Visit note: rental firm, exhibition and training robots

The customer hires out robots to trade fairs, training centres and small factories. They want a six-axis industrial robot arm on its own stand, 150 a year.

**Work.** 6 kg with the gripper, at 900 mm reach from the base axis. The load's centre lies up to 50 mm beyond the tool face. Parts lie on tables 800 mm high. The base must turn at least 150° each way. Where the floor may be drilled, they want 200°/s on the three main axes and 300°/s on the wrist axes. Fair floors may not be drilled; there it must stay put at 120°/s (base), 60°/s (shoulder) and 90°/s (elbow).

**Fits.**
- Tool face to ISO 9409-1-31.5-4-M5, with four signal wires and two 3 mm air lines nearby.
- Their own control cabinet: six 200 V servo outputs, 24 V for brakes, one size 16B plug on a size 32 conduit.

**Moving it.** It stands within 1.25 m square, goes through an 800 mm door and weighs at most 130 kg without the cabinet. Crews push flight cases against its back; the plug must survive that.

**Hard use.** Hirers run axes into their end stops at full speed. The damage must stay in something cheap that a technician can change. Visitors and straps must find no robot cable to catch on the arm. It works indoors at 5 to 40 °C in dusty halls, and is wiped down wet after each hire. With the power off, it must hold its load.

**Money.** Works cost of 12,000 euro at most, without the cabinet. We are a machine builder with a small machining and assembly shop. We can spend about 5,000 euro on tooling for any one part, and two fitters build each unit.

The designer's answer:

**What the loads ask**

1. **Arm lengths.** The shoulder lies 40 mm ahead of the base axis, the upper arm is 420 mm and the forearm 435 mm with a 25 mm offset. The wrist centre reaches 40 + 420 + 436 = 896 mm, and the tool face, 103 mm further, 999 mm.

2. **Worst static torques.** At the shoulder the load hangs at 1.009 m: 6 x 9.81 x 1.009 = 59 N m. The links add about 92 N m by estimate, 151 in all. At the elbow it is 6 x 9.81 x 0.589 = 35 N m plus about 25. At J4 and J5 it is 6 x 9.81 x 0.153 = 9 N m plus about 1.

**Drives that carry their own links**

3. **Strain wave reducers with built-in crossed roller bearings.** Planetary units cost less, but bring backlash and need separate main bearings. At 67% efficiency:

| Axis | Motor | Ratio | Rated | Static need |
|---|---|---|---|---|
| J1 | 750 W | 80, belt 32:40 | 118 N m | none, vertical axis |
| J2 | 750 W | 120 | 178 N m | 151 |
| J3 | 400 W | 100 | 67 N m | 60 |
| J4 | 150 W | 80, belt 32:40 | 17 N m | 10 |
| J5 | 100 W | 80 | 17 N m | 10 |
| J6 | 50 W | 50 | 5.3 N m | 6 kg up to 90 mm off axis |

 J2's motor could give 2.39 x 120 x 0.67 = 192 N m, so its reducer sets the limit.

4. **Where the motors lie.** J2's motor cannot lie in the turret's floor, because the arm sweeps that room when it leans back. It sits on the axis inside the arm's drum: 122 mm long in a drum 142 mm wide. J1 and J4 must leave their centres free for cables, so they have hollow reducers with the motor beside them on a belt. The seals on those hollow shafts drag, hence the 32:40 belts.

**Cables inside, through the far pivots**

5. **Forks instead of one-sided joints.** A one-sided arm saves a bearing and a cheek per joint. Its wiring must then pass the drive or hang outside, where straps catch it. I use two cheeks at J2, J3 and J5: drive on the near side, a hollow steel stub axle in a ball bearing on the far side. With their acetal linings the axles leave 104, 64 and 39 mm clear. The reducer alone locates each link along its axis; the stub axle's shoulder stops 1 mm short of the inner ring, so the two supports cannot fight along it.

6. **The last crossing.** At J5 a short straight lead would twist through ±120° in a few centimetres. Instead, 420 mm of lead winds like a clock spring between a 34 mm spool on the wrist and a 72 mm cup on the forearm.

7. **Harness in sections.** Five plug pairs and two hose unions part under the elbow cap, and more plugs under a forearm cover, so a worn wrist lead is changed alone. The tool socket and air unions sit on top of the forearm.

**Stops that hirers can break**

8. **Steel pins in the castings.** A cast lug on both sides would cost nothing, but a broken one scraps a link. J1, J2 and J3 each have a stepped 42CrMo4 pin, tapped for a puller, with polyurethane to take slow overruns. At peak torque the pins see 304 / 0.101 = 3.0 kN, 433 / 0.074 = 5.9 kN and 157 / 0.076 = 2.1 kN. The thin neck folds first, at about 13 kN on J1 and J2 and 5.6 kN on J3 by estimate, while the thick shank spares its socket. J1's pin lies under the turret, which would have to come off after every such crash. So with J1 at zero the pin stands below an opening behind the saddle, closed by an acetal plug. A hole for the 24 mm shank alone would catch the 16 mm neck once it is folded flat; 43 mm lets both through. J5 has two buffers in the fork's root. J4 and J6 make more than a turn, so the controller alone limits them.

**A stand that unbolts to a door's width**

9. **Height.** The mounting face is 500 mm up, which puts the shoulder at 880 mm, just above the tables. With J2 at 60°, J3 at -8° and J5 at 22° the flange faces down 593 mm above the floor and 590 mm from the base axis, so it can come as low over an 800 mm table as any gripper needs.

10. **Footprint.** One 10 mm plate as wide as the feet would weigh 1.11² x 0.01 x 7,850 = 97 kg, and break the mass limit. A 650 mm plate weighs 33 kg, and eight bolted outriggers of 30 mm square tube carry the feet out to 515 and 525 mm. Off they come for the door, with the stand lifted on to trestles.

11. **Anchors.** Two M8 floor anchors go through the steel disc of each corner foot, so their preload goes straight into the floor and not through the thin tubes.

12. **Guarding the plug.** A tube hoop stands behind the connector. A flight case meets its posts before the plug's hood; only the conduit, which passes between them, hangs out behind. It costs some workspace: the controller bars poses that would touch it.

**Making 150 a year**

- **Six links:** sand cast in A356, 5 mm walls, 1.2° draft, 2 mm of stock on machined faces. Milled from solid, the upper arm would start as 573 x 196 x 176 mm, or 53 kg. Die casting tools are far beyond 5,000 euro.
- **Seven curved covers:** thin A356 sand castings, 3.5 mm over the hollow. One forearm cover fits both sides.
- **Flat hatches and connector plate:** laser-cut 5052, no tooling.
- **Gaskets:** laser-cut nitrile, 1 mm, squeezed to 0.8.
- **Stub axles:** C45, turned, journals ground.
- **Tool flange:** turned 42CrMo4, because every hirer uses its threads.
- **Motor plates, adapters, hollow pulleys:** 6061.
- **Cable linings and the turret's plug:** turned acetal. The spool, with its covered curved channel, is printed in ASA.
- **Tie brackets:** laser-cut and bent S355, zinc plated.
- **Stand:** S235 plate and tube. Plates and column are welded, the top plate is ground flat, and the hoop is welded on last.
- **Bought:** motors with 24 V brakes and absolute encoders, reducers, bearings, belts, connector, feet. Two lithium cells keep the encoders' turn counts.

**Order of assembly**

1. Weld the stand; bolt on outriggers and feet.
2. Lower the J1 reducer into the base; bring its motor and belt in from below.
3. Screw the turret down through the 84 mm opening in its saddle. Press in the plug behind it, and fill its pulling thread, which runs right through, with soft sealant.
4. Hold the upper arm between the cheeks. Insert the stop pin and J2 unit from the near side, the stub axle from the far side.
5. Hold the elbow between the arm's cheeks. Fit the J3 drive, then the J4 drive, then the stub axle on the far side.
6. Screw on the forearm through the 50 mm hole in its fork root.
7. Add the wrist, J5 drive, J6 unit and tool flange.
8. Thread and plug the harnesses, coil the wrist lead, and close all covers.
9. Set the robot on the stand's two dowels and four M12 screws.

For service, the motor plates slide for belt tension. The base's board and motor are reached from below, with the robot lifted off.

**Check against the brief**

None of the changes asked for below is in the model that follows; all but the gripper's sleeve hold up its release.

- **6 kg at 900 mm:** met with the arm stretched out, 999 mm to the tool face. Missed with the flange pointing down: the reach is 896 mm at most, and 40 + √(856² - 173²) = 878 mm with a 150 mm gripper on an 800 mm table. To lift a part 100 mm straight up at 900 mm as well, the upper arm must grow by 60 mm, to 480: 40 + √(916² - 273²) = 914 mm. J2's load, the tipping moment and the barred poses then have to be worked out again. The tightest drive is J3, 60 of 67 N m, partly on estimated masses, which have to be summed up from the model.
- **Tables at 800 mm:** met for height; with the flange down and a 100 mm lift, out to 40 + √(856² - 273²) = 851 mm.
- **Base ±150°:** met, ±170°, except in the barred poses near hoop and stand, some of which begin at 120°. There it is missed: the customer must say whether any job needs them, and if so, hoop and stand must be reshaped.
- **Speeds when anchored:** J1 to J3 met at 335, 225 and 270°/s; J5 and J6 at 335 and 540. How long J1 can keep up 200°/s isn't shown: the larger seals on its hollow shaft heat up too, so its mean speed must still be worked out. J4 reaches 335°/s, but seal heat limits its mean over a minute to 75°/s, so continuous fast rolling is missed. Question to the customer: does any job need it?
- **Standing free:** to be tested. I estimate 1.5 times the worst tipping moment at the asked speeds. A power cut shuts the brakes at once and can still rock the stand. The customer's cabinet therefore needs a buffer supply that feeds controller, encoders, amplifiers, brakes and the safety relay with its contactor until the axes have ramped down.
- **Tool face, wires, air, cabinet plug:** met, but the socket and air unions lie 316 to 342 mm behind the tool face with the wrist straight, so a gripper's own leads hang across the wrist. A sleeve clipped to forearm and gripper must hold them close, with J5 and J6 limited to the bend and turn that it can take.
- **1.25 m square:** met, 1,110 mm over the feet.
- **800 mm door:** met for width, 650 mm with the outriggers off; the stand has no lifting points yet, so it needs slings. It must get lifting eyes above the common centre of mass; their place has to be worked out, because the base leaves the top plate free only at the back. Four steel trestles, 300 mm high and good for 100 kg each, must be added to the delivery. They go under its plate, between the outriggers, before anyone reaches below for their nuts.
- **130 kg:** the pieces add up to 114 kg without the wiring; to be weighed.
- **Plug behind the hoop:** to be tested with a loaded case, which can still press on the conduit and through it on the plug. The hoop needs a guard behind the conduit's bend, or the hood an outlet that keeps the bend inside the hoop.
- **Cheap crash damage:** not shown at J1 and J3. What their necks absorb in folding has to be set against the energy of arm and load at full speed, and thicker pins drawn if it falls short; then to be tested, with folded pins drawn out of both. The puller's thread folds over with the neck, so the test must also find a tool that grips the neck and frees the glued shank. Missed at J2, where the arm can also land on the turret and both castings need inspection, and at J5, which has no pin. Both need bolted-on crush blocks that stop the link before castings meet, sized for a full-speed hit; only a few millimetres are free there, so both axes must give up some travel for them.
- **No cable to catch:** met; on the arm none of the robot's own runs outside.
- **Dust and wet wiping, 5 to 40 °C:** to be tested.
- **Holding without power:** every motor has a brake; to be tested. At J1, J3, J4 and J5 it acts through a belt, so a broken belt frees the axis. J3, J4 and J5 carry weight, so the manual has their belts changed every two years, and arm and load propped before anyone reaches under them.
- **Wrist lead:** its flexing life depends on how the turns lie, so the first wrist is cycled.
- **12,000 euro, tooling, two fitters:** not costed; prices for bought parts and patterns, and the hours of machining and fitting, are still to be gathered. Sand castings, flat hatches, plain tube outriggers, the shared forearm cover and bench-built drive units serve them.

design.py (build123d, millimetres) builds the pieces and their assembly, and ends with product, the parts list, where each made piece names the folder of its shop programs. Its other words: bodies: what moves as one, the first standing still; joins: how the copies of a body hold; joints: a tree, each at 0 in the pose drawn; couples: gears, screws, belts and cables; order: each copy with the way it comes from, and how far; show: about six seconds of the product at work; carries: the load of its use; yearly: how many are made in a year; spec: the ratings, loads, sizes and flows of such a product; drives: what moves each axis; tools: tool points with their payload; harnesses: wires and cables with their ends, holds and runs, cut to length. Part 1 of 4:

FILE: design.py
"""Six-axis industrial robot arm, 6 kg at 900 mm, on its exhibition stand."""

import functools
import math
from collections import defaultdict, namedtuple
from contextlib import contextmanager

from build123d import *


# ---------------------------------------------------------------- axes and pose
MOUNT_Z, BASE_X = 500, 35  # mounting face above the floor; J1 ahead of the column's centre
SHOULDER_X, SHOULDER_Z = 40, 380  # J2 from J1 and from the mounting face
ARM_L = 420  # J2 to J3
ELBOW_RISE = 25  # J3 to the line of J4
FOREARM_L = 435  # J3 to J5, along J4
TOOL_L = 103  # J5 to the tool face
POSE = {"J1": -21, "J2": 44, "J3": 7, "J4": 0, "J5": 52, "J6": 0}
LIMITS = {"J1": (-170, 170), "J2": (-100, 135), "J3": (-55, 190), "J4": (-200, 200), "J5": (-120, 120), "J6": (-360, 360)}
OVERRUN = 1  # degrees from a limit to its buffer; the controller alone limits J4 and J6, which make more than a turn

# ---------------------------------------------------------------- house sizes
DRAFT = math.tan(math.radians(1.2))
WALL, COVER_WALL = 5, 3.5
STOCK = 2  # left on cast faces that are machined
JOINT_GAP = 2  # between a hub and the cheeks beside it
GASKET_T, GASKET_GAP = 1, 0.8  # free and squeezed
PILOT_L, PLAY, LEAD = 2, 0.03, 0.5  # depth of a register, play of a spigot, lead-in chamfer
SLIP, GLUE, PRESS = 0.02, 0.02, 0.09  # play of a ground g6 journal or a dowel; play for retaining compound; a pressed sleeve
EDGE_BREAK = 0.3  # on cut edges that a hand meets
MARK_W = 4  # with an axis at zero, a gauge blade of this width enters the notches on both sides of its seam
PITCH = {3: 0.5, 4: 0.7, 5: 0.8, 6: 1, 8: 1.25, 10: 1, 12: 1.75}  # M10 is the fittings' fine thread
TAP_DRILL = {3: 2.5, 4: 3.3, 5: 4.2, 6: 5, 8: 6.8, 10: 9, 12: 10.2}
CLEAR = {3: 3.4, 4: 4.5, 5: 5.5, 6: 6.6, 8: 9, 10: 11, 12: 13.5}
HEAD = {3: (5.5, 2.5), 4: (7, 3), 5: (8.5, 4), 6: (10, 5), 8: (13, 6), 12: (18, 10)}  # ISO 4762 head and key
WASHER = {3: (3.2, 7, 0.5), 4: (4.3, 9, 0.8), 5: (5.3, 10, 1)}  # ISO 7089
POINT = math.tan(math.radians(20))  # a 140 degree drill's point, by its radius
RUN_OUT = 2.5  # pitches drilled beyond a thread
ON, UNDER = (Align.CENTER, Align.CENTER, Align.MIN), (Align.CENTER, Align.CENTER, Align.MAX)
CUT = Mode.SUBTRACT


# ---------------------------------------------------------------- places: z points out of the face named
def up(z, x=0, y=0):
    return Location((x, y, z))


def down(z, x=0, y=0):
    return Location(Plane((x, y, z), (1, 0, 0), (0, 0, -1)))


def near(y, x=0, z=0):
    return Location(Plane((x, y, z), (1, 0, 0), (0, -1, 0)))


def far(y, x=0, z=0):
    return Location(Plane((x, y, z), (1, 0, 0), (0, 1, 0)))


def front(x, y=0, z=0):
    return Location(Plane((x, y, z), (0, 1, 0), (1, 0, 0)))


def rear(x, y=0, z=0):
    return Location(Plane((x, y, z), (0, -1, 0), (-1, 0, 0)))


def turn(degrees):
    return Location((0, 0, 0), (0, 0, degrees))


def polar(r, degrees, x=0, y=0):
    return x + r * math.cos(math.radians(degrees)), y + r * math.sin(math.radians(degrees))


def ring(d, count):
    return tuple(polar(d / 2, (k + 0.5) * 360 / count) for k in range(count))


def corners(x, y):
    return (x, y), (-x, y), (-x, -y), (x, -y)


def at(place, points, z=0):
    return [place * Location((x, y, z)) for x, y in points]


# ---------------------------------------------------------------- outlines and plain bodies
def outline(circles, inset=0):
    """A face of arcs and their tangents, anticlockwise round circles (x, y, r); a negative r is a hollow."""
    circles = [(x, y, r - inset) for x, y, r in circles]
    pairs = list(zip(circles, circles[1:] + circles[:1]))
    normals = [math.degrees(math.atan2(b[1] - a[1], b[0] - a[0]) - math.acos((a[2] - b[2]) / math.dist(a[:2], b[:2]))) for a, b in pairs]
    edges = []
    for k, ((x, y, r), (x2, y2, r2)) in enumerate(pairs):
        sweep = (normals[k] - normals[k - 1]) % 360 - (360 if r < 0 else 0)
        edges.append(Edge.make_three_point_arc(*(polar(r, normals[k - 1] + sweep * share, x, y) for share in (0, 0.5, 1))))
        edges.append(Edge.make_line(polar(r, normals[k], x, y), polar(r2, normals[k], x2, y2)))
    return Face(Wire(edges))


def oblong(x0, x1, y0, y1, r):
    return [(x1 - r, y1 - r, r), (x0 + r, y1 - r, r), (x0 + r, y0 + r, r), (x1 - r, y0 + r, r)]


def panel(length, width, r):
    return oblong(-length / 2, length / 2, -width / 2, width / 2, r)


def prism(place, circles, height, inset=0, draft=0):
    """An outline raised from a place, narrowing by its draft."""
    ends = outline(circles, inset), Location((0, 0, height)) * outline(circles, inset + draft * abs(height))
    return Solid.make_loft([(place * end).outer_wire() for end in ends], ruled=True)


def slab(circles, half, inset=0):
    """An outline in XZ, drafted both ways from the parting at y = 0."""
    return Solid.make_loft([(near(y) * outline(circles, inset + DRAFT * abs(y))).outer_wire() for y in (-half, 0, half)], ruled=True)


def fork_gap(circles, half):
    """The room between two cheeks, rounded at their roots."""
    gap = slab(circles, half)
    return gap.fillet(2.5, [edge for face in gap.faces().filter_by(Axis.Y) for edge in face.edges()])


def boss(place, d, height, draft=0):
    return place * (Solid.make_cone(d / 2, d / 2 - draft * height, height) if draft else Solid.make_cylinder(d / 2, height))


def dish(place, circles, height, edge, inset=0):
    """A drafted prism with its far edge rounded."""
    solid = prism(up(0), circles, height, inset, 2 * DRAFT)
    return place * solid.fillet(edge, solid.faces().sort_by(Axis.Z)[-1].edges())


def beyond(place, size=1200):
    """All that lies outside a face."""
    return place * Solid.make_box(size, size, size, Plane((-size / 2, -size / 2, 0)))


def section(x, half, top, bottom, r, wall=0):
    """A rounded section across x, its top and bottom drafted from y = 0."""
    half, top, bottom, r = half - wall, top - wall, bottom + wall, r - wall
    lean = math.degrees(math.atan(DRAFT))
    drop = r * math.hypot(1, DRAFT) + (half - r) * DRAFT
    high = [polar(r, a, half - r, top - drop) for a in (90 - lean, 45, 0)]
    low = [polar(r, a, half - r, bottom + drop) for a in (0, -45, lean - 90)]
    right = [[(0, top), high[0]], high, [high[2], low[0]], low, [low[2], (0, bottom)]]
    runs = right + [[(-y, z) for y, z in run[::-1]] for run in right[::-1]]
    return Wire([(Edge.make_line if len(run) == 2 else Edge.make_three_point_arc)(*((x, y, z) for y, z in run)) for run in runs])


def lofted(rows, wall=0):
    return Solid.make_loft([section(*row, wall) for row in rows])


def half_section(outside, inside):
    """A turned piece's half section from its two contours, each (diameter, z) from the top down; a third number rounds that corner."""
    contour = [*outside, *inside[::-1]]
    face = Face(Wire.make_polygon([(d / 2, 0, z) for d, z, *_ in contour]))
    for d, z, radius in (corner for corner in contour if len(corner) == 3):
        face = face.fillet_2d(radius, [face.vertices().sort_by_distance((d / 2, 0, z))[0]])
    return face


# ---------------------------------------------------------------- machined features
Bore = namedtuple("Bore", "places d depth fit", defaults=[False])  # flat floor; a fit is H7 with a lead-in
Drill = namedtuple("Drill", "places d depth fit", defaults=[False])  # a fit is reamed
Tap = namedtuple("Tap", "places d depth")
Pocket = namedtuple("Pocket", "places circles depth")
Groove = namedtuple("Groove", "places d width depth start sweep", defaults=[0, 360])


def cutter(feature):
    """The room that one feature takes away, its mouth at the origin."""
    depth = feature.depth
    if isinstance(feature, Pocket):
        return prism(up(-depth), feature.circles, depth)
    d = feature.d
    if isinstance(feature, Groove):
        if feature.sweep == 360:
            return boss(up(-depth), d + feature.width, depth) - boss(up(-depth), d - feature.width, depth)
        middle = Edge.make_three_point_arc(*(polar(d / 2, feature.start + feature.sweep * share) for share in (0, 0.5, 1)))
        return Solid.extrude(Face(Wire([middle]).offset_2d(feature.width / 2)), (0, 0, -depth))
    if isinstance(feature, Tap):
        core, drilled = TAP_DRILL[d], depth + RUN_OUT * PITCH[d]
        wall = [(d, 0), (d, -depth), (core, -depth), (core, -drilled), (0, -drilled - core / 2 * POINT)]
    elif isinstance(feature, Drill) and feature.fit:
        wall = [(d, 0), (d, -depth), (d - 0.2, -depth), (d - 0.2, -depth - 1), (0, -depth - 1 - (d - 0.2) / 2 * POINT)]
    elif isinstance(feature, Drill):
        wall = [(d, 0), (d, -depth), (0, -depth - d / 2 * POINT)]
    else:
        wall = [*([(d + 2 * LEAD, 0), (d, -LEAD)] if feature.fit else [(d, 0)]), (d, -depth), (0, -depth)]
    return Solid.revolve(half_section(wall, [(0, 0)]), 360, Axis.Z)


def machine(features):
    """Cuts a table of features, in its order, into the part being built."""
    for feature in (feature for feature in features.values() if feature.places):
        room = cutter(feature)
        add([place * room for place in feature.places], mode=CUT)


def zero_mark(place, depth, length=8):
    """A notch that runs along a place's x."""
    return Pocket([place], [(0, 0, MARK_W / 2), (length, 0, MARK_W / 2)], depth)


def earth_cuts(seat, d=17, depth=9):
    return {"earth seat": Bore([seat * up(STOCK)], d, STOCK), "earth thread": Tap([seat], 4, depth)}


# ---------------------------------------------------------------- drive units
Motor = namedtuple("Motor", "watts frame length flange pilot pcd screw shaft shaft_l sockets grams")  # sockets: power and encoder, behind the flange
MOTOR_750 = Motor(750, 80, 122, 8, 70, 90, 5, 19, 35, (62, 86), 2800)
MOTOR_400 = Motor(400, 60, 114, 7, 50, 70, 4, 14, 30, (64, 84), 1500)
MOTOR_150 = Motor(150, 40, 108, 5, 30, 46, 3, 8, 25, (54, 68), 740)
MOTOR_100 = Motor(100, 40, 96, 5, 30, 46, 3, 8, 25, (42, 56), 620)
MOTOR_50 = Motor(50, 40, 84, 5, 30, 46, 3, 8, 25, (38, 50), 500)
ENCODER_L, MOTOR_PILOT_L = 22, 2.5
KEY = {8: (3, 1.4), 14: (5, 2.3), 19: (6, 2.8)}  # DIN 6885 keyway by shaft: width, depth in the hub
END_THREAD = {8: 3, 14: 5, 19: 6}  # DIN 332 centre thread by shaft

# z = 0 is the flange's face away from the output; the body reaches down to -depth, the output face lies at out_z
Reducer = namedtuple("Reducer", "size ratio od flange holes screw body depth out_z out_d out_holes out_screw hub grams dowel")
Dowel = namedtuple("Dowel", "d length spot")  # clocks a link on its output; it is pressed into the link on the bench and slips into the output, whose bearing so takes no press force
J2_HOLES = tuple(polar(50, side + a) for side in (0, 90, 180, 270) for a in (-16, 0, 16))  # beside the motor's flats
J6_HOLES = tuple(polar(15.5, side + a) for side in (90, 180, 270) for a in (-14, 14))  # between the tool's threads
R1 = Reducer(32, 80, 147, 11, ring(132, 12), 5, 115, 32.5, 25, 97, ring(72, 12), 5, 44, (3060, 900, 400), Dowel(5, 12, polar(36, 0)))
R2 = Reducer(32, 120, 142, 11, ring(132, 12), 5, 122, 3, 40, 112, J2_HOLES, 5, 36, (1300, 1200, 200), Dowel(4, 10, polar(51, -27)))
R3 = Reducer(25, 100, 110, 9, ring(101, 12), 4, 90, 4, 42, 76, ring(57, 12), 4, 20, (1350, 580, 120), Dowel(4, 10, polar(32, 90)))
R4 = Reducer(17, 80, 84, 7, ring(74, 12), 3, 64, 28.5, 20, 54, ring(40, 12), 3, 24, (680, 200, 120), Dowel(3, 8, polar(20, 90)))
R5 = Reducer(17, 80, 80, 6, ring(72, 12), 3, 64, 3, 23, 54, ring(40, 12), 3, 14, (400, 220, 30), Dowel(3, 8, polar(20, 90)))
R6 = Reducer(14, 50, 70, 7, ring(63, 8), 3, 56, PILOT_L, 34, 45, J6_HOLES, 3, 18, (330, 140, 50), Dowel(3, 8, polar(19, 22)))
J2_KEEPERS, KEEPER_GRIP = (polar(51, 27), polar(51, 207)), 4.5  # two M4 hold reducer and adapter together on their way into the arm
DIAMOND_SHANK, DIAMOND_SHANK_L, DIAMOND_LAND, DIAMOND_W = 3, 4, 1, 3.4  # the J2 adapter has a diamond pin each side: it clocks, and leaves the centring to the register
OUTPUT_STEP = 3  # the output stands this far out of its housing
Hollow = namedtuple("Hollow", "bore end_d end_z holes screw")  # input end of a hollow shaft
HOLLOW_1, HOLLOW_4 = Hollow(36, 54, -39.5, ring(45, 6), 4), Hollow(19, 32, -35.5, ring(25.5, 6), 3)

Belt = namedtuple("Belt", "pitch width teeth motor_teeth centres")  # HTD; teeth of the driven pulley and of the motor's
BELT_1, BELT_3, BELT_4, BELT_5 = Belt(5, 9, 40, 32, 100), Belt(5, 9, 24, 24, 170), Belt(3, 6, 40, 32, 44.85), Belt(3, 6, 32, 32, 120)
Tooth = namedtuple("Tooth", "land back depth groove tip rim")  # land and back from the pitch line; a groove and the radius at its mouth; a pulley's flange
HTD = {5: Tooth(0.57, 1.17, 2.2, 3.3, 0.5, 1), 3: Tooth(0.38, 0.85, 1.3, 2.1, 0.3, 0.7)}

Bearing = namedtuple("Bearing", "bore od width grams")
BEARING_120, BEARING_80, BEARING_50 = Bearing(120, 150, 16, 540), Bearing(80, 100, 10, 150), Bearing(50, 65, 7, 52)
SHOULDER, FLOAT = 6, 1  # a bearing's shoulder, on the diameter; end play of the ring that floats
DATUM_D = 6  # a reamed hole on a link's axis, from which the bearing seat opposite the register is bored


def dowel_hole(face, unit):
    return Drill(at(face, [unit.dowel.spot]), unit.dowel.d, unit.dowel.length / 2, True)


def spot_faces(face, unit):
    return Bore(at(face, unit.out_holes, STOCK), WASHER[unit.out_screw][1] + 1, STOCK)


# Hard stops: polyurethane takes a slow overrun, and a pin's neck bears its drive's peak torque. In a runaway the neck folds
# (13 kN at J1 and J2, 5.6 kN at J3) while the thick shank presses its socket with under 140 MPa; the pin is drawn out and replaced.
Pin = namedtuple("Pin", "d shank length sunk buffer")  # d: the neck; sunk: the shank's length; buffer: the diameter of its sleeve or pads
PIN_1, PIN_2, PIN_3 = Pin(10, 24, 41, 25, 18), Pin(10, 18, 49, 32, 11), Pin(8, 20, 36, 18, 18)
PIN_HEAD_D, PIN_HEAD_T, PIN_ROOT_R, SLEEVE_STRETCH = 22, 2, 1, 0.35

Hatch = namedtuple("Hatch", "shape screws thick")  # a flat cover on a gasket, held by M3 screws


def hatch_seat(hatch, seat, depth):
    return Pocket([seat * up(depth)], [(x, y, r + 0.5) for x, y, r in hatch.shape], depth)


Plate = namedtuple("Plate", "motor circles thick slots screw")  # +x points to the driven pulley
PLATE_1 = Plate(MOTOR_750, oblong(-44, 78, -62, 62, 8), 8, corners(30, 52), 5)
PLATE_3 = Plate(MOTOR_400, panel(100, 64, 8), 6, corners(42, 23), 4)
PLATE_5 = Plate(MOTOR_100, panel(72, 44, 6), 5, corners(29, 15), 3)
SLIDE = 2  # belt take-up each way

# tie brackets
TIE_T, TIE_FOOT, TIE_W, TONGUE_W, TIE_LONG, TIE_SHORT = 2.5, 20, 26, 12, 66, 18
TIE_HOLES = ((-14, -8), (-14, 8))  # from the back of the tongue

# ---------------------------------------------------------------- stand
FLOOR_W, FLOOR_T, FLOOR_Z = 650, 10, 100
COLUMN_D, COLUMN_WALL = 220, 6
TOP_PLATE, TOP_T = panel(320, 250, 22), 14.5  # 15 plate, ground flat after welding
COLUMN_L = MOUNT_Z - TOP_T - FLOOR_Z
TUBE, TUBE_WALL, TUBE_R = 30, 2, 3
Outrigger = namedtuple("Outrigger", "start end bolts foot spare angles")  # from the stand's centre; spare: open holes that carry nothing
SIDE_LEG = Outrigger(120, 545, (150, 235), 515, (380,), (0, 90, 180, 270))
CORNER_LEG = Outrigger(180, 605, (215, 320, 425), 525, (), (45, 135, 225, 315))
LEG_BOLTS = [polar(r, a) for leg in (SIDE_LEG, CORNER_LEG) for a in leg.angles for r in leg.bolts]
EDGE_BOLTS = [*corners(285, 125), (80, -285), (80, 285)]
FEET = [turn(a) * up(0, leg.foot) for leg in (SIDE_LEG, CORNER_LEG) for a in leg.angles]
FOOT_D, FOOT_H, FOOT_STUD, FOOT_PAD = 80, 28, 110, 4
ANCHOR, ANCHOR_HOLES, ANCHOR_SEAT_D, ANCHOR_SEAT_Z = 8, ((0, 27), (0, -27)), 17, 14  # floor anchors clamp a foot's disc on both sides of its tube
HOOP_X, HOOP_W, HOOP_H = -300, 160, 650  # on the tubes' centre lines
VENT_D = 20  # lets the welded column breathe

# ---------------------------------------------------------------- base: origin on J1 in the mounting face
BASE_D, BASE_H, BASE_BLEND = 244, 196, 8
BASE_FOOT, BASE_FOOT_T, BASE_BOLTS, BOLT_SEAT = panel(250, 250, 22), 22, corners(105, 105), 15
BASE_DOWELS, BASE_DOWEL_D, BASE_DOWEL_L = ((105, -75), (105, 75)), 8, 24
BOX_X, BOX_W, BOX_H, BOX_R = -184, 174, 166, 16
BOX = oblong(BOX_X - 6, 0, -BOX_W / 2, BOX_W / 2, BOX_R + 6)
DECK_T, J1_SEAT, J1_RING = 9, 188, 174
J1_UNIT = up(J1_SEAT)
J1_MOTOR = up(127, -BELT_1.centres)
J1_BELT = up(143) * turn(180)
J1_STOP_R = 101
J1_STOP = up(BASE_H, -J1_STOP_R)
BOTTOM_WINDOW = [(0, 0, 110), (-100, 92, -20), (-154, 60, 12), (-154, -60, 12), (-100, -92, -20)]
BOTTOM_SEAT, LEDGE_W, LEDGE_Z = down(4.5), 10, 12  # the bottom cover lies sunk in the mounting face
BOTTOM_SCREWS = [*(polar(115, a) for a in range(-120, 121, 40)), *((x, side * y) for x, y in ((-125, 77), (-171, 40)) for side in (1, -1))]
BOTTOM_HATCH = Hatch([(x, y, r + LEDGE_W - 0.4) for x, y, r in BOTTOM_WINDOW], BOTTOM_SCREWS, 1.5)
PANEL = rear(BOX_X, 0, 80)  # the connector plate's seat
PANEL_SHAPE, PANEL_WINDOW, PANEL_T = panel(140, 140, 8), panel(112, 116, 8), 4
PANEL_SCREWS = (*corners(63, 63), (63, 0), (-63, 0))
SOCKET_Y, SOCKET_CUTOUT, SOCKET_HOLES = -36, panel(86, 35, 2), corners(51.5, 16)  # heavy-duty connector, size 16B
SOCKET_H, HOOD_SHAPE, HOOD_L, GLAND_D, GLAND_L = 29, panel(94, 45, 6), 76, 42, 14
MODULE_W, MODULE_L, FRAME_EARTH_X = 14.65, 34.2, 36  # the 16B frame takes four modules and has an earth terminal at each end
INSERTS = {"Insert": (3, -MODULE_W / 2), "Signal insert": (1, 1.5 * MODULE_W)}  # modules and their middle
GLAND_NUT, GLAND_R, GLAND_ANGLE = 8, 26, 45  # an elbow that points the conduit down
GLAND_MOUTH = Location((0, -GLAND_R, GLAND_NUT), (GLAND_ANGLE, 0, 0)) * up(GLAND_L, 0, GLAND_R)
AIR_INLETS, PLATE_EARTH = ((-44, 10), (-44, 34)), (44, -4)
CELL_CLIPS, CELL_D, CELL_L, CLIP_ARM = ((10, 48), (10, 16)), 14.5, 50, 14
BOARD, BOARD_L, BOARD_W, BOARD_T, BOARD_HOLES = down(112, 66), 48, 100, 1.6, corners(19, 45)
BOARD_BOSS_Z = 152
BASE_EARTH, LUG_T = down(BOARD_BOSS_Z, 20, 92), 0.8  # earth screw, and the ring terminal under it

BASE_CUTS = {
    "reducer recess": Bore([up(BASE_H)], R1.od + 3, BASE_H - J1_SEAT),
    "reducer bore": Bore([J1_UNIT], R1.body, J1_SEAT - J1_RING + 1, True),
    "reducer threads": Tap(at(J1_UNIT, R1.holes), R1.screw, 16),
    "stop pin hole": Bore([J1_STOP], PIN_1.shank, PIN_1.sunk, True),
    "J1 zero mark": zero_mark(up(BASE_H, BASE_D / 2 - 6), 5),
    "bottom cover seat": Pocket([down(0)], [(x, y, r + LEDGE_W) for x, y, r in BOTTOM_WINDOW], BOTTOM_SEAT.position.Z),
    "bottom cover threads": Tap(at(BOTTOM_SEAT, BOTTOM_SCREWS), 3, 8.5),
    "bolt seats": Bore(at(up(BASE_FOOT_T), BASE_BOLTS), 22, BASE_FOOT_T - BOLT_SEAT),
    "bolt holes": Drill(at(down(0), BASE_BOLTS), CLEAR[12], BASE_FOOT_T),
    "dowel holes": Drill(at(down(0), BASE_DOWELS), BASE_DOWEL_D + SLIP, BASE_FOOT_T + 3, True),
    "motor plate seats": Bore(at(J1_MOTOR * down(PLATE_1.thick - STOCK), PLATE_1.slots), 18, STOCK),
    "motor plate threads": Tap(at(J1_MOTOR * down(PLATE_1.thick), PLATE_1.slots), PLATE_1.screw, 12),
    "board seats": Bore(at(BOARD, BOARD_HOLES, BOARD.position.Z - BOARD_BOSS_Z + STOCK), 14, STOCK),
    "board threads": Tap(at(BOARD, BOARD_HOLES, BOARD.position.Z - BOARD_BOSS_Z), 3, 8),
    **earth_cuts(BASE_EARTH, 18),
    "connector window": Pocket([PANEL], PANEL_WINDOW, 13),
    "connector plate threads": Tap(at(PANEL, PANEL_SCREWS), 4, 13),
}


def foot_blend():
    """The cove between drum and foot, cut back where it would overhang."""
    r = BASE_D / 2 - DRAFT * BASE_FOOT_T - LEAD
    with BuildPart() as cove:
        with BuildSketch(Plane.XZ):
            with Locations((r + BASE_BLEND, BASE_FOOT_T + BASE_BLEND - LEAD)):
                Rectangle(BASE_BLEND + WALL, BASE_BLEND + WALL, align=Align.MAX)
                Circle(BASE_BLEND, mode=CUT)
        revolve(axis=Axis.Z)
        add(prism(up(0), BASE_FOOT, 2 * BASE_FOOT_T, LEAD, 2 * DRAFT), mode=Mode.INTERSECT)
    return cove.part


@functools.cache
def base_skin():
    with BuildPart() as skin:
        add(boss(up(0), BASE_D, BASE_H, DRAFT))
        box = prism(up(0), BOX, BOX_H, draft=DRAFT)
        add(box.fillet(BOX_R, box.faces().sort_by(Axis.Z)[-1].edges()))
        fillet([edge for edge in skin.edges(Select.NEW) if edge.center().Z > 1], BASE_BLEND)
        add(dish(up(0), BASE_FOOT, BASE_FOOT_T, 2))
        add(foot_blend())
    return skin.part


@functools.cache
def base_room():
    with BuildPart() as room:
        add(boss(up(0), BASE_D - 2 * WALL, BASE_H - DECK_T, DRAFT))
        fillet(room.edges().sort_by(Axis.Z)[-1], 4)
        box = prism(up(0), oblong(BOX_X + 8, 0, WALL - BOX_W / 2, BOX_W / 2 - WALL, BOX_R), BOX_H - WALL, draft=DRAFT)
        add(box.fillet(BOX_R - WALL, box.faces().sort_by(Axis.Z)[-1].edges()))
        add(beyond(down(LEDGE_Z)), mode=CUT)
        add(prism(up(0), BOTTOM_WINDOW, LEDGE_Z))
        add(boss(up(J1_RING), R1.od + 17, BASE_H), mode=CUT)
        add(boss(J1_STOP * down(0), PIN_1.shank + 18, PIN_1.sunk + WALL), mode=CUT)
        add([boss(p * down(0), 14, BASE_H, -DRAFT) for p in BASE_CUTS["motor plate seats"].places], mode=CUT)
        add([boss(p * down(0), 10, BASE_H, -DRAFT) for p in BASE_CUTS["board seats"].places], mode=CUT)
        add(boss(BASE_EARTH * down(STOCK), 12, BASE_H, -DRAFT), mode=CUT)
    return room.part


def make_base():
    with BuildPart() as base:
        add(base_skin())
        add(base_room(), mode=CUT)
        add(beyond(PANEL), mode=CUT)
        machine(BASE_CUTS)
    return base.part


# ---------------------------------------------------------------- stub axles: the hollow second pivot of each fork
Stub = namedtuple("Stub", "bearing wall gap bore od flange holes screw")  # wall: of the cheek; gap: to the hub
STUB_2 = Stub(BEARING_120, 7, JOINT_GAP, 112, 148, 4, ring(138, 6), 4)
STUB_3 = Stub(BEARING_80, 10, JOINT_GAP, 72, 108, 4, ring(98, 6), 4)
STUB_5 = Stub(BEARING_50, 5, 1.5, 43, 76, 3, ring(67, 6), 3)

# ---------------------------------------------------------------- turret: same origin as the base
TURRET_D, TURRET_Z, TURRET_TOP = 236, BASE_H + JOINT_GAP, 300
TURRET_GAP, TURRET_SIDE, TURRET_HALF = 73, 119, 131  # half widths: between the cheeks, at the covers' seats, over the covers
CHEEK_R = 89
CHEEK = [(SHOULDER_X, SHOULDER_Z, CHEEK_R), (-24, 294, 40)]
CHEEK_ROOT, CHEEK_CHIN = [CHEEK[0], (-40, 282, 50), (47, 282, 50)], (10, 308, 41)
CHEEK_ANGLE = math.degrees(math.atan2(CHEEK[1][1] - SHOULDER_Z, CHEEK[1][0] - SHOULDER_X))
SADDLE = [(57, 259, -20), (137, 236, 20), (137, 480, 20), (-130, 480, 20), (-130, 256, 20), (-28, 259, -20)]  # the gap between the cheeks, with its two ramps
EGG = [(0, 0, CHEEK_R), (math.dist(CHEEK[0][:2], CHEEK[1][:2]), 0, CHEEK[1][2])]  # the cheek about J2, its tail along x
EGG_SCREWS = (*(polar(CHEEK_R - 8, a) for a in (80, 152, -152, -80)), (EGG[1][0] + EGG[1][2] - 8, 0))
EGG_SEATS = near(-TURRET_SIDE, SHOULDER_X, SHOULDER_Z) * turn(CHEEK_ANGLE), far(TURRET_SIDE, SHOULDER_X, SHOULDER_Z) * turn(-CHEEK_ANGLE)
TURRET_BOSS, TURRET_BOSS_D, TURRET_BOSS_H = front(TURRET_D / 2, 0, 209), 14, 6
J1_FACE, TURRET_FLOOR, FLOOR_TAPER = J1_SEAT + R1.out_z, 15, 6  # the floor under the screws, and how much it thins toward the wall
J2_SEAT, J2_PLATE = near(-107, SHOULDER_X, SHOULDER_Z), 10
J2_UNIT = J2_SEAT * down(R2.flange)
J2_COLLAR, J2_COLLAR_L = near(-TURRET_GAP, SHOULDER_X, SHOULDER_Z), 12  # laps the reducer's body, with flange sealant, and so shuts the cheek's inner wall
J2_STUB = far(TURRET_GAP + STUB_2.wall, SHOULDER_X, SHOULDER_Z) * turn(33)  # its screws lie between the cover's bosses
J2_STOP_R, J2_STOP_ANGLE, PIN_SEAT = 74, -120, 2.2  # the reducer's flange laps over the pin's head between two of its screws
J2_STOP = J2_SEAT * up(-PIN_SEAT, *polar(J2_STOP_R, J2_STOP_ANGLE))
TURRET_TIE, TURRET_EARTH = far(86, -18, 261) * turn(90), far(86, -36, 306)
SADDLE_SEAT, SADDLE_HOLE = up(271), 84  # the driver's way to the J1 screws
SADDLE_HATCH = Hatch(panel(94, 94, 16), corners(36, 36), 2)
PIN_WAY, PIN_WAY_D = up(229, 9 - J1_STOP_R), 43  # with J1 at zero its stop pin is drawn up through here, even with the neck folded flat
PLUG_D, PLUG_L = PIN_WAY_D + 2, 12  # the plug rests on the step between the two bores
Sleeve = namedtuple("Sleeve", "d bore seat collar above below")  # lengths from the reducer's output face
SLEEVE_1, SLEEVE_4, COLLAR_T = Sleeve(34, 30, 34, 50, TURRET_FLOOR, 78), Sleeve(17.5, 15, 29, 32, 7, 68), 2

TURRET_CUTS = {
    "J1 face": Bore([down(J1_FACE - PILOT_L - STOCK)], R1.body, STOCK),
    "J1 register": Bore([down(J1_FACE - PILOT_L)], R1.out_d, PILOT_L, True),
    "sleeve collar": Bore([down(J1_FACE)], SLEEVE_1.collar + 1, COLLAR_T),
    "sleeve bore": Bore([down(J1_FACE + COLLAR_T)], SLEEVE_1.seat, TURRET_FLOOR + 1, True),
    "J1 screw holes": Drill(at(down(J1_FACE), R1.out_holes), CLEAR[R1.out_screw], TURRET_FLOOR + STOCK + 1),
    "J1 dowel hole": dowel_hole(down(J1_FACE), R1),
    "J1 zero mark": zero_mark(down(TURRET_Z, TURRET_D / 2 - 1), 3),
    "stop pin way": Bore([PIN_WAY], PIN_WAY_D, PIN_WAY.position.Z - TURRET_Z + 1),
    "plug seat": Bore([PIN_WAY * up(36)], PLUG_D, 36, True),
    "J2 zero mark": zero_mark(up(SHOULDER_Z + CHEEK_R + 3, SHOULDER_X, 1 - TURRET_GAP) * turn(-90), 4),
    "J2 reducer seat": Bore([J2_SEAT * up(STOCK)], R2.od + 3, STOCK),
    "J2 reducer bore": Bore([J2_SEAT], R2.body, 35, True),
    "J2 reducer threads": Tap(at(J2_SEAT, R2.holes), R2.screw, J2_PLATE + 2),
    "stop pin seat": Bore([J2_STOP * up(STOCK + PIN_SEAT)], PIN_HEAD_D + 1, STOCK + PIN_SEAT),
    "stop pin hole": Drill([J2_STOP], PIN_2.shank, PIN_2.sunk + 1, True),
    "stub axle seat": Bore([J2_STUB * up(STOCK)], STUB_2.od + 1, STOCK),
    "stub axle bore": Bore([J2_STUB], STUB_2.bearing.bore + SHOULDER, STUB_2.wall + 1, True),
    "stub axle threads": Tap(at(J2_STUB, STUB_2.holes), STUB_2.screw, STUB_2.wall + 2),
    "bracket seat": Pocket([TURRET_TIE * up(STOCK)], oblong(-TIE_FOOT - 3, -4, -16, 16, 6), STOCK),
    "bracket threads": Tap(at(TURRET_TIE, TIE_HOLES), 4, 9),
    **earth_cuts(TURRET_EARTH),
    "hatch seat": hatch_seat(SADDLE_HATCH, SADDLE_SEAT, 10),
    "hatch bore": Bore([SADDLE_SEAT], SADDLE_HOLE, WALL + 2),
    "J1 screw seat": Bore([up(J1_FACE + TURRET_FLOOR + STOCK)], SADDLE_HOLE - 1, STOCK),
    "hatch threads": Tap(at(SADDLE_SEAT, SADDLE_HATCH.screws), 3, WALL + 2),
    "cover threads": Tap([p for seat in EGG_SEATS for p in at(seat, EGG_SCREWS)], 4, 9),
}


def cheeks(inset=0):
    """One body across both cheeks, flaring from the covers' seats to the root."""
    root, draft = TURRET_GAP + 3, 2 * DRAFT

    def rim(side, share):
        y = root + share * (TURRET_SIDE - root)
        circles = [[a + share * (b - a) for a, b in zip(*pair)] for pair in zip(CHEEK_ROOT, [*CHEEK, CHEEK_CHIN])]
        return (near(side * y) * outline(circles, inset + draft * (y - TURRET_SIDE))).outer_wire()

    return slab(CHEEK_ROOT, root, inset + draft * (root - TURRET_SIDE) - DRAFT * root) + [Solid.make_loft([rim(side, k / 6) for k in range(7)]) for side in (-1, 1)]


@functools.cache
def turret_skin():
    with BuildPart() as skin:
        add(boss(up(TURRET_Z), TURRET_D, TURRET_TOP - TURRET_Z))
        fillet(skin.edges().sort_by(Axis.Z)[-1], 40)
        add(cheeks())
        knob = boss(TURRET_BOSS * up(-1), TURRET_BOSS_D, TURRET_BOSS_H + 1, 4 * DRAFT)
        add(knob.fillet(4, knob.faces().sort_by(Axis.X)[-1].edges()))
    return skin.part


def turret_gap():
    return fork_gap(SADDLE, TURRET_GAP)


@functools.cache
def turret_bell():  # the hollow over the J1 reducer, with the stop lug
    lug = 2 * J1_STOP_R * math.sin(math.radians(180 - LIMITS["J1"][1] - OVERRUN)) - PIN_1.buffer
    with BuildPart() as bell:
        add(boss(up(TURRET_Z), TURRET_D - 2 * WALL, J1_FACE + 2 - TURRET_Z, DRAFT))
        fillet(bell.edges().sort_by(Axis.Z)[-1], 4)
        add(boss(up(J1_FACE - PILOT_L - STOCK), R1.out_d + 12, 20), mode=CUT)
        fillet(bell.faces().sort_by(Axis.Z)[-1].inner_wires()[0].edges(), 3)
        add(prism(up(TURRET_Z + 1), oblong(R1.od / 2 + 4, TURRET_D, -lug / 2, lug / 2, 3), 30), mode=CUT)
    return bell.part


@functools.cache
def turret_room():
    floor = J1_FACE + TURRET_FLOOR + STOCK - FLOOR_TAPER
    with BuildPart() as room:
        add(boss(up(floor), TURRET_D - 2 * WALL, TURRET_TOP - WALL - floor))
        fillet(room.edges().sort_by(Axis.Z)[-1], 35)
        fillet(room.edges().sort_by(Axis.Z)[0], 4)
        add(prism(near(TURRET_SIDE), CHEEK, 2 * TURRET_SIDE, WALL))
        add(cheeks(WALL + 3))
        add(up(floor - 1) * Solid.make_cone(TURRET_D / 2 - 2, R1.body / 2, FLOOR_TAPER + 1), mode=CUT)
        add(prism(near(TURRET_GAP + STUB_2.wall + STOCK), SADDLE, 2 * TURRET_GAP + STUB_2.wall + STOCK + WALL, -WALL), mode=CUT)
        add(prism(J2_SEAT * up(-J2_PLATE) * turn(CHEEK_ANGLE), EGG, J2_PLATE + STOCK), mode=CUT)
        add(boss(J2_COLLAR, R2.body + 8, J2_COLLAR_L, 2 * DRAFT), mode=CUT)
        add([boss(p * down(0), 12, 20) for p in at(EGG_SEATS[0], EGG_SCREWS)], mode=CUT)
        add([boss(p * down(0), 12, 40) for p in at(EGG_SEATS[1], EGG_SCREWS)], mode=CUT)
        add([boss(J2_STOP * down(0), PIN_2.shank + 12, 28), boss(TURRET_EARTH * down(STOCK), 12, 8)], mode=CUT)
        add(prism(TURRET_TIE * up(STOCK), oblong(-TIE_FOOT - 2, -7, -15, 15, 4), -STUB_2.wall - STOCK), mode=CUT)
        add(prism(SADDLE_SEAT * up(-WALL - 1), SADDLE_HATCH.shape, 30, -WALL), mode=CUT)
        add(prism(PIN_WAY * up(-15), [(0, 0, PLUG_D / 2), (-40, 0, PLUG_D / 2)], 60, -WALL), mode=CUT)  # walls the pin's way off from the wiring
    return room.part


def make_turret():
    with BuildPart() as turret:
        add(turret_skin())
        for hollow in (turret_gap(), turret_bell(), turret_room()):
            add(hollow, mode=CUT)
        machine(TURRET_CUTS)
    return turret.part


# ---------------------------------------------------------------- covers: z = 0 is the casting's face, the gasket lies between
Cover = namedtuple("Cover", "window screws screw grip height edge tips tip_seat", defaults=[(), 0])  # grip: of the screws; height: over the casting's face; edge: inner radius
TIP_SCREW, TIP_GRIP, TIP_EAR_D, TIP_BOSS_D = 3, 6, 6.4, 11  # the screws in the narrow rim round a fork's tip


def cover_cuts(cover):
    return {
        "screw holes": Drill([p * down(0) for p in at(up(GASKET_GAP), cover.screws)], CLEAR[cover.screw], cover.grip),
        "counterbores": Bore(at(up(cover.height), cover.screws), 2 * cover.screw, cover.height - cover.grip),
        "tip screw holes": Drill([p * down(0) for p in at(up(GASKET_GAP), cover.tips)], CLEAR[TIP_SCREW], TIP_GRIP),
        "tip screw seats": Bore(at(up(cover.height), cover.tips), cover.tip_seat, cover.height - TIP_GRIP),
    }


def cover_room(cover):
    with BuildPart() as room:
        add(dish(up(0), cover.window, cover.height - COVER_WALL, cover.edge))
        add([boss(p, d, cover.height, -2 * DRAFT) for d, spots in ((3 * cover.screw, cover.screws), (TIP_BOSS_D, cover.tips)) for p in at(up(0), spots)], mode=CUT)
    return room.part


def make_cover(skin, cover):
    with BuildPart() as part:
        add(skin)
        add(beyond(down(GASKET_GAP)), mode=CUT)
        add(cover_room(cover), mode=CUT)
        machine(cover_cuts(cover))
    return part.part


def make_gasket(window, screws, screw, width=4, tips=()):
    with BuildPart() as gasket:
        with BuildSketch():
            add(outline(window, -width))
            add(outline(window), mode=CUT)
            with Locations(*screws):
                Circle(1.5 * screw - 0.2)
                Circle(CLEAR[screw] / 2, mode=CUT)
            for spot in tips:
                with Locations(spot):
                    Circle(TIP_EAR_D / 2)
                    Circle(CLEAR[TIP_SCREW] / 2, mode=CUT)
        extrude(amount=GASKET_T)
    return gasket.part


def make_hatch(hatch, window=None):  # with a window, its gasket
    with BuildPart() as sheet:
        with BuildSketch():
            add(outline(hatch.shape))
            if window:
                add(window, mode=CUT)
            with Locations(*hatch.screws):
                Circle(CLEAR[3] / 2, mode=CUT)
        extrude(amount=GASKET_T if window else hatch.thick)
    return sheet.part


SHOULDER_COVER = Cover([(x, y, r - WALL) for x, y, r in EGG], EGG_SCREWS, 4, 4.5, TURRET_HALF - TURRET_SIDE, 6)


def shoulder_cover_skin():
    return dish(up(0), EGG, SHOULDER_COVER.height, 10)


def make_shoulder_cover():
    return make_cover(shoulder_cover_skin(), SHOULDER_COVER)


# ---------------------------------------------------------------- upper arm: origin on J2, x to J3, z to its back
DRUM_D, ARM_HUB = 176, TURRET_GAP - JOINT_GAP
ARM_GAP, ARM_SIDE, ARM_HALF, ARM_EDGE = 62, 98, 116, 12  # half widths as on the turret; edge radius
ARM_TIP_R = 65
ARM = [(0, 0, 84), (85, -71, -25), (180, -446, -400), (ARM_L, 0, ARM_TIP_R), (190, -318, 400)]  # side view
ARM_STEP = (155, 185)  # where it widens to the covers
ARM_STEP_ROOM = [(204, 83, 8), (179, 83, 8), (160, 55, 8), (160, -55, 8), (179, -83, 8), (204, -83, 8)]  # cored out behind the step
ARM_STEP_Z = (-38, 73)  # that room reaches into the step's corners, so that the wall stays even
ARM_FORK = [(285, 2, -20), (225, -80, 20), (490, -80, 20), (490, 80, 20), (325, 80, 20)]  # its root slopes clear of the rolled forearm when J3 is on its stop
ARM_WINDOW = [(198, -23, 16), (ARM_L, 0, 57.5), (198, 58, 16)]
ARM_SCREWS = ((200, -37), (280, -43), (360, -50), (360, 60), (280, 66), (200, 72))
ARM_TIP_SCREWS = tuple(polar(59.5, a, ARM_L) for a in (-90, -30, 30, 90))
ARM_SEATS = near(-ARM_SIDE), far(ARM_SIDE)
J2_ADAPTER_D, J2_ADAPTER_T, J2_WALL = 120, 9, 10
GROOVE_DEPTH, GROOVE_RUN_ON = 16, OVERRUN + math.degrees((PIN_2.d + PIN_2.buffer) / 2 / J2_STOP_R)  # a buffer stands in each end of the stop groove
GROOVE_ENDS = [J2_STOP_ANGLE - 90 + limit + math.copysign(GROOVE_RUN_ON, limit) for limit in LIMITS["J2"]]
J2_MOTOR = near(PILOT_L - ARM_HUB)
J3_SEAT = near(-ARM_GAP - STUB_3.wall, ARM_L)
J3_UNIT = J3_SEAT * down(R3.flange)
J3_STUB = far(ARM_GAP + STUB_3.wall, ARM_L)
J3_STOP_R, J3_STOP_ANGLE = 76, 18  # the elbow's pin runs round the far cheek's tip and meets a cast notch square on at each end
NOTCH_W, NOTCH_DEPTH = PIN_3.buffer + 2, 15
NOTCH_ENDS = [J3_STOP_ANGLE - 90 + limit + math.copysign(OVERRUN, limit) for limit in LIMITS["J3"]]
NOTCH_SPOTS = [polar(J3_STOP_R, angle, ARM_L) for angle in NOTCH_ENDS]
J3_LEAN = -4  # of the belt from the arm's line
J3_MOTOR = J3_SEAT * turn(J3_LEAN) * up(0, -BELT_3.centres)
J3_BELT = J3_SEAT * turn(J3_LEAN + 180) * up(21)
ARM_TIE = far(ARM_GAP + STUB_3.wall, 322, 8) * turn(90)
ARM_EARTH = far(ARM_GAP + STUB_3.wall, 335, -28)
ARM_BRIDGE, BRIDGE_D = (118, 24), 10  # a cast bar with a horn that the harness is tied to
ARM_TOOLING, TOOLING_D = ((189, -18), (215, 58), (280, 53)), 8  # reamed for the fitted screws that locate the casting on its fixture
TIE_SEAT = oblong(-TIE_FOOT - 3, 3, -16, 16, 6)


def plate_seat(plate):
    return [(x + math.copysign(SLIDE, x), y, r + 1) for x, y, r in plate.circles]


def motor_way(motor):
    return panel(motor.frame + 3 + 2 * SLIDE, motor.frame + 2, 6)

ARM_CUTS = {
    "adapter register": Bore([near(-ARM_HUB)], J2_ADAPTER_D, PILOT_L, True),
    "J2 motor way": Pocket([J2_MOTOR], panel(MOTOR_750.frame + 3, MOTOR_750.frame + 3, 8), J2_WALL + STOCK + 1),
    "J2 screw holes": Drill(at(J2_MOTOR, R2.out_holes), CLEAR[R2.out_screw], J2_WALL + STOCK + 1),
    "J2 dowel hole": Drill(at(J2_MOTOR, [R2.dowel.spot]), R2.dowel.d + SLIP, R2.dowel.length / 2, True),  # blind, so that the pin cannot work out into the drum
    "J2 screw seats": spot_faces(J2_MOTOR * down(-J2_WALL), R2),
    "J2 zero mark": zero_mark(near(-ARM_HUB, CHEEK_R), 2),
    "J3 zero mark": zero_mark(down(-ARM_TIP_R, ARM_L, 1 - ARM_GAP) * turn(90), 4),
    "stop groove": Groove([near(-ARM_HUB)], 2 * J2_STOP_R, PIN_2.buffer, GROOVE_DEPTH, GROOVE_ENDS[0], GROOVE_ENDS[1] - GROOVE_ENDS[0]),
    "bearing shoulder": Bore([far(ARM_HUB)], BEARING_120.od - SHOULDER, BEARING_120.width + 5),
    "bearing seat": Bore([far(ARM_HUB)], BEARING_120.od + GLUE, BEARING_120.width, True),
    "way past the tip bosses": Bore([seat * up(0, ARM_L) for seat in ARM_SEATS], R3.od + 2, ARM_SIDE - ARM_GAP - STUB_3.wall - STOCK),
    "J3 reducer seat": Bore([J3_SEAT * up(STOCK)], R3.od + 2, STOCK),
    "J3 reducer bore": Bore([J3_SEAT], R3.body, STUB_3.wall + 1, True),
    "J3 reducer threads": Tap(at(J3_SEAT, R3.holes), R3.screw, STUB_3.wall + 2),
    "motor plate seat": Pocket([J3_MOTOR * up(STOCK)], plate_seat(PLATE_3), STOCK),
    "J3 motor way": Pocket([J3_MOTOR], motor_way(MOTOR_400), STUB_3.wall + 1),
    "motor plate threads": Tap(at(J3_MOTOR, PLATE_3.slots), PLATE_3.screw, STUB_3.wall + 2),
    "stub axle seat": Bore([J3_STUB * up(STOCK)], STUB_3.od + 2, STOCK),
    "stub axle bore": Bore([J3_STUB], STUB_3.bearing.bore + SHOULDER, STUB_3.wall + 1, True),
    "stub axle threads": Tap(at(J3_STUB, STUB_3.holes), STUB_3.screw, STUB_3.wall + 2),
    "bracket seat": Pocket([ARM_TIE * up(STOCK)], TIE_SEAT, STOCK),
    "bracket threads": Tap(at(ARM_TIE, TIE_HOLES), 4, STUB_3.wall + 2),
    **earth_cuts(ARM_EARTH, depth=STUB_3.wall + 2),
    "cover threads": Tap([side(y, *p) for side, y in ((near, -ARM_SIDE), (far, ARM_SIDE)) for p in ARM_SCREWS], 4, 9),
    "cover tip threads": Tap([p for seat in ARM_SEATS for p in at(seat, ARM_TIP_SCREWS)], TIP_SCREW, 7),
}


@functools.cache
def arm_skin():
    """The upper arm with its two covers."""
    half = [(-DRUM_D, ARM_HUB), (ARM_STEP[0], ARM_HUB), (ARM_STEP[1], ARM_HALF), (ARM_L + DRUM_D, ARM_HALF)]
    with BuildPart() as skin:
        with BuildSketch() as plan:
            Polygon(*[(x, -y) for x, y in half], *half[::-1], align=None)
            fillet(plan.vertices().filter_by_position(Axis.X, *ARM_STEP), 20)
        extrude(amount=DRUM_D, both=True)
        add(slab(ARM, ARM_HALF + 1), mode=Mode.INTERSECT)
        flanks = skin.faces().filter_by(lambda face: abs(face.normal_at().Y) > 0.3)
        rims = [edge for face in flanks for edge in face.edges()]
        fillet([edge for edge in rims if sum(edge.is_same(other) for other in rims) == 1], ARM_EDGE)
        add([boss(side(0), DRUM_D, ARM_HUB, DRAFT) for side in (near, far)])
    return skin.part


def arm_gap():
    return fork_gap(ARM_FORK, ARM_GAP)


def stop_notches():
    return near(ARM_GAP - 1, ARM_L) * cutter(Groove([], 2 * J3_STOP_R, NOTCH_W, NOTCH_DEPTH + 1, NOTCH_ENDS[0], NOTCH_ENDS[1] - NOTCH_ENDS[0]))


@functools.cache
def arm_room():
    floor, inside = ARM_GAP + WALL, ARM_HUB - WALL
    with BuildPart() as room:
        add(slab(ARM, inside, WALL))
        fillet([edge for face in room.faces().filter_by(Axis.Y) for edge in face.edges()], ARM_EDGE - WALL)
        add(prism(near(ARM_SIDE), ARM_WINDOW, 2 * ARM_SIDE))
        behind_step = Solid.extrude(up(ARM_STEP_Z[0]) * outline(ARM_STEP_ROOM), (0, 0, ARM_STEP_Z[1] - ARM_STEP_Z[0]))
        add(behind_step.fillet(ARM_EDGE - WALL, [edge for face in behind_step.faces().filter_by(Axis.Z) for edge in face.edges()]))
        add(prism(near(floor), ARM_FORK, 2 * floor, -WALL), mode=CUT)
        add(prism(near(-ARM_GAP), ARM_WINDOW, WALL, -WALL), mode=CUT)  # the belt side's floor
        add(boss(J2_MOTOR * up(-J2_WALL - STOCK) * turn(180), DRUM_D, 20), mode=CUT)
        rim = near(GROOVE_DEPTH + WALL - ARM_HUB) * turn(180)  # backs the stop groove
        add(boss(rim, DRUM_D, 2 * WALL) - boss(rim, 2 * (J2_STOP_R - WALL) - PIN_2.buffer, 2 * WALL, 0.5), mode=CUT)
        for spot, screw in zip(NOTCH_SPOTS, ARM_SCREWS[2:4]):  # pads back the stop notches
            add(prism(near(ARM_GAP + NOTCH_DEPTH + WALL), [(*spot, NOTCH_W / 2 + WALL + 1), (*screw, WALL)], NOTCH_DEPTH + 1), mode=CUT)
        add(boss(ARM_EARTH * down(STOCK), 12, STUB_3.wall), mode=CUT)
        add(boss(far(ARM_HUB - BEARING_120.width - 4), BEARING_120.od + 16, 30), mode=CUT)
        add([boss(seat * down(STOCK), R3.od + 8, STUB_3.wall) for seat in (J3_SEAT, J3_STUB)], mode=CUT)
        add(prism(J3_MOTOR * up(STOCK), PLATE_3.circles, -STUB_3.wall), mode=CUT)
        add(prism(ARM_TIE * up(STOCK), TIE_SEAT, -STUB_3.wall, 1), mode=CUT)
        add([boss(p * down(0), 12, ARM_SIDE - floor) for p in ARM_CUTS["cover threads"].places], mode=CUT)
        add([boss(p * down(0), TIP_BOSS_D, ARM_SIDE - floor) for p in ARM_CUTS["cover tip threads"].places], mode=CUT)
        add([boss(up(-DRUM_D / 2, *ARM_BRIDGE), BRIDGE_D, DRUM_D), boss(front(*ARM_BRIDGE), BRIDGE_D - 2, 22)], mode=CUT)
    return room.part


def make_upper_arm():
    with BuildPart() as arm:
        add(arm_skin())
        for hollow in (*map(beyond, ARM_SEATS), arm_gap(), stop_notches(), arm_room()):
            add(hollow, mode=CUT)
        machine({**ARM_CUTS, "tooling holes": Drill(at(near(-ARM_GAP - WALL), ARM_TOOLING), TOOLING_D, WALL + 1, True)})
    return arm.part


BELT_COVER = Cover(ARM_WINDOW, ARM_SCREWS, 4, 9, ARM_HALF - ARM_SIDE, 13, ARM_TIP_SCREWS, 8)
CABLE_COVER = BELT_COVER._replace(window=[(x, -z, r) for x, z, r in ARM_WINDOW[::-1]], screws=[(x, -z) for x, z in ARM_SCREWS])


def arm_cover_skin(seat):
    return seat.inverse() * (arm_skin() & beyond(seat)).solid()


def make_arm_belt_cover():
    return make_cover(arm_cover_skin(ARM_SEATS[0]), BELT_COVER)


def make_arm_cable_cover():
    with BuildPart() as cover:
        add(make_arm_belt_cover())
        mirror(about=Plane.XZ, mode=Mode.REPLACE)
    return cover.part


# ---------------------------------------------------------------- elbow housing: x along J4, J3 below the origin
# x, half width, top, bottom, corner radius
ELBOW = [(-64, 54, 49, -74, 38), (-35, 57, 54, -78, 38), (-6, 58, 57, -80, 38), (23, 58, 58, -80, 40), (52, 58, 58, -76, 44), (81, 58, 58, -66, 50), (109, 58, 58, -58, 56)]
ELBOW_BACK, ELBOW_NOSE = rear(ELBOW[0][0]), front(ELBOW[-1][0])
ELBOW_HUB, ELBOW_HUB_D = ARM_GAP - JOINT_GAP, 124
J3_FACE, J3_WALL = near(J3_UNIT.position.Y + R3.out_z, 0, -ELBOW_RISE), 7
J4_SEAT, J4_WALL, NECK_BEARING = 86, 8, 98
NECK_SEAT = NECK_BEARING - FLOAT  # the outer ring slides in the elbow; the reducer alone locates the forearm
J4_UNIT = front(J4_SEAT)
J4_MOTOR = front(34, 0, -BELT_4.centres) * turn(90)
J4_BELT = front(46) * turn(-90)
J4_PAD, J4_PAD_D, BRACKET_T = -27, 46, 5  # the motor bracket's seat
ELBOW_TIE = far(J4_PAD + BRACKET_T, 8, -4) * turn(-90)
J3_STOP = far(ELBOW_HUB - 3, *polar(J3_STOP_R, J3_STOP_ANGLE, 0, -ELBOW_RISE))
ELBOW_EARTH = rear(-52, 0, 35)
CAP_DEPTH, CAP_EDGE = 22, 19
CAP_SHAPE = oblong(-ELBOW[0][1], ELBOW[0][1], ELBOW[0][3], ELBOW[0][2], ELBOW[0][4])
ELBOW_CAP = Cover([(x, y, r - WALL) for x, y, r in CAP_SHAPE], ((44, 20), (-44, 20), (-44, -45), (44, -45)), 4, 9, CAP_DEPTH, CAP_EDGE - 4)

ELBOW_CUTS = {
    "J3 reducer recess": Bore([near(-ELBOW_HUB, 0, -ELBOW_RISE)], R3.body + 3, ELBOW_HUB + J3_FACE.position.Y - PILOT_L),
    "J3 register": Bore([J3_FACE * up(PILOT_L)], R3.out_d, PILOT_L, True),
    "J3 screw holes": Drill(at(J3_FACE, R3.out_holes), CLEAR[R3.out_screw], J3_WALL + STOCK + 1),
    "J3 dowel hole": dowel_hole(J3_FACE, R3),
    "datum hole": Drill([J3_FACE], DATUM_D, J4_PAD + STOCK + 1 - J3_FACE.position.Y, True),
    "J3 screw seats": spot_faces(J3_FACE * down(-J3_WALL), R3),
    "J3 zero mark": zero_mark(near(-ELBOW_HUB, ELBOW_HUB_D / 2, -ELBOW_RISE), 4),
    "J4 zero mark": zero_mark(near(-ELBOW_HUB, ELBOW[-1][0] - 5), 4),
    "bearing shoulder": Bore([far(ELBOW_HUB, 0, -ELBOW_RISE)], BEARING_80.od - SHOULDER, BEARING_80.width + 5),
    "bearing seat": Bore([far(ELBOW_HUB, 0, -ELBOW_RISE)], BEARING_80.od + GLUE, BEARING_80.width, True),
    "bracket seat": Bore([far(J4_PAD + STOCK, 0, -ELBOW_RISE)], J4_PAD_D + 2, STOCK),
    "bracket threads": Tap(at(ELBOW_TIE, TIE_HOLES, -BRACKET_T), 4, 14),
    "stop seat": Bore([J3_STOP * up(STOCK)], PIN_3.shank + 2, STOCK),
    "stop pin hole": Bore([J3_STOP], PIN_3.shank, PIN_3.sunk, True),
    **earth_cuts(ELBOW_EARTH),
    "J4 reducer recess": Bore([ELBOW_NOSE], BEARING_80.od - SHOULDER, ELBOW[-1][0] - J4_SEAT),
    "neck bearing seat": Bore([ELBOW_NOSE], BEARING_80.od + GLUE, ELBOW[-1][0] - NECK_SEAT, True),
    "J4 reducer bore": Bore([J4_UNIT], R4.body, R4.depth + 2, True),
    "J4 reducer threads": Tap(at(J4_UNIT, R4.holes), R4.screw, J4_WALL + 2),
    "cap threads": Tap(at(ELBOW_BACK, ELBOW_CAP.screws), 4, 9),
}


@functools.cache
def elbow_skin():
    with BuildPart() as skin:
        add(lofted(ELBOW))
        hub = [(ELBOW_HUB_D - 2 * DRAFT * abs(z), z) for z in (ELBOW_HUB, 0.5, -ELBOW_HUB)]
        add(near(0, 0, -ELBOW_RISE) * Solid.revolve(half_section(hub, [(0, ELBOW_HUB), (0, -ELBOW_HUB)]), 360, Axis.Z))
    return skin.part


@functools.cache
def elbow_room():
    with BuildPart() as room:
        add(lofted(ELBOW, WALL))
        add(beyond(front(J4_SEAT - J4_WALL)), mode=CUT)
        add(boss(J3_FACE * up(-J3_WALL - STOCK), R3.body + 13, 40), mode=CUT)
        add(boss(near(J4_PAD + STOCK, 0, -ELBOW_RISE), J4_PAD_D, 20), mode=CUT)
        add(boss(far(ELBOW_HUB - BEARING_80.width - 4, 0, -ELBOW_RISE), BEARING_80.od + 12, 20), mode=CUT)
        add(boss(J3_STOP * down(0), PIN_3.shank + 12, J3_STOP.position.Y - R4.body / 2 + STOCK), mode=CUT)
        add([boss(ELBOW_EARTH * down(STOCK), 12, 16), prism(ELBOW_EARTH * up(-1), oblong(-3, 3, 0, 20, 1), -12)], mode=CUT)
        add([boss(p * down(1), 12, 15) for p in ELBOW_CUTS["cap threads"].places], mode=CUT)
    return room.part


def make_elbow_housing():
    with BuildPart() as elbow:
        add(elbow_skin())
        add(elbow_room(), mode=CUT)
        machine(ELBOW_CUTS)
    return elbow.part


def elbow_cap_skin():
    return dish(up(0), CAP_SHAPE, CAP_DEPTH, CAP_EDGE)


def make_elbow_cap():
    return make_cover(elbow_cap_skin(), ELBOW_CAP)


# ---------------------------------------------------------------- forearm: same origin as the elbow housing
FOREARM_GAP, FOREARM_SIDE, FOREARM_HALF, FORK_TIP_R = 41, 53, 69, 50  # half widths as on the turret
FOREARM = [
    (111, 58, 58, -58, 56), (138, 61, 58, -58, 50), (165, 66, 58, -58, 38), (192, FOREARM_HALF, 59, -59, 27),
    (219, FOREARM_HALF, 60, -60, 20), (246, FOREARM_HALF, 61, -61, 16), (273, FOREARM_HALF, 61.5, -61.5, 14), (300, FOREARM_HALF, 61, -61, 14),
    (327, FOREARM_HALF, 60, -60, 14), (354, FOREARM_HALF, 58, -58, 14), (381, FOREARM_HALF, 55, -55, 14), (408, FOREARM_HALF, 52, -52, 14),
    (FOREARM_L, FOREARM_HALF, FORK_TIP_R, -FORK_TIP_R, 14),
]
FORK_ROOT, COVER_START, SEAM = 365, 186, 0.6
FORK_BEVEL = [(FORK_ROOT - 12, 45, -12), (FORK_ROOT - 15, 82, 10)]  # the root's edge is rounded back
FOREARM_FORK = [(FOREARM_L + 65, 82, 10), *FORK_BEVEL[::-1], *((x, -z, r) for x, z, r in FORK_BEVEL), (FOREARM_L + 65, -82, 10)]
FOREARM_WINDOW = [(213, -26, 20), (300, -20, 34), (FOREARM_L, 0, 44), (300, 20, 34), (213, 26, 20)]
FOREARM_SCREWS = tuple((x, side * z) for x, z in ((212, 45), (288, 52), (398, 45)) for side in (1, -1))
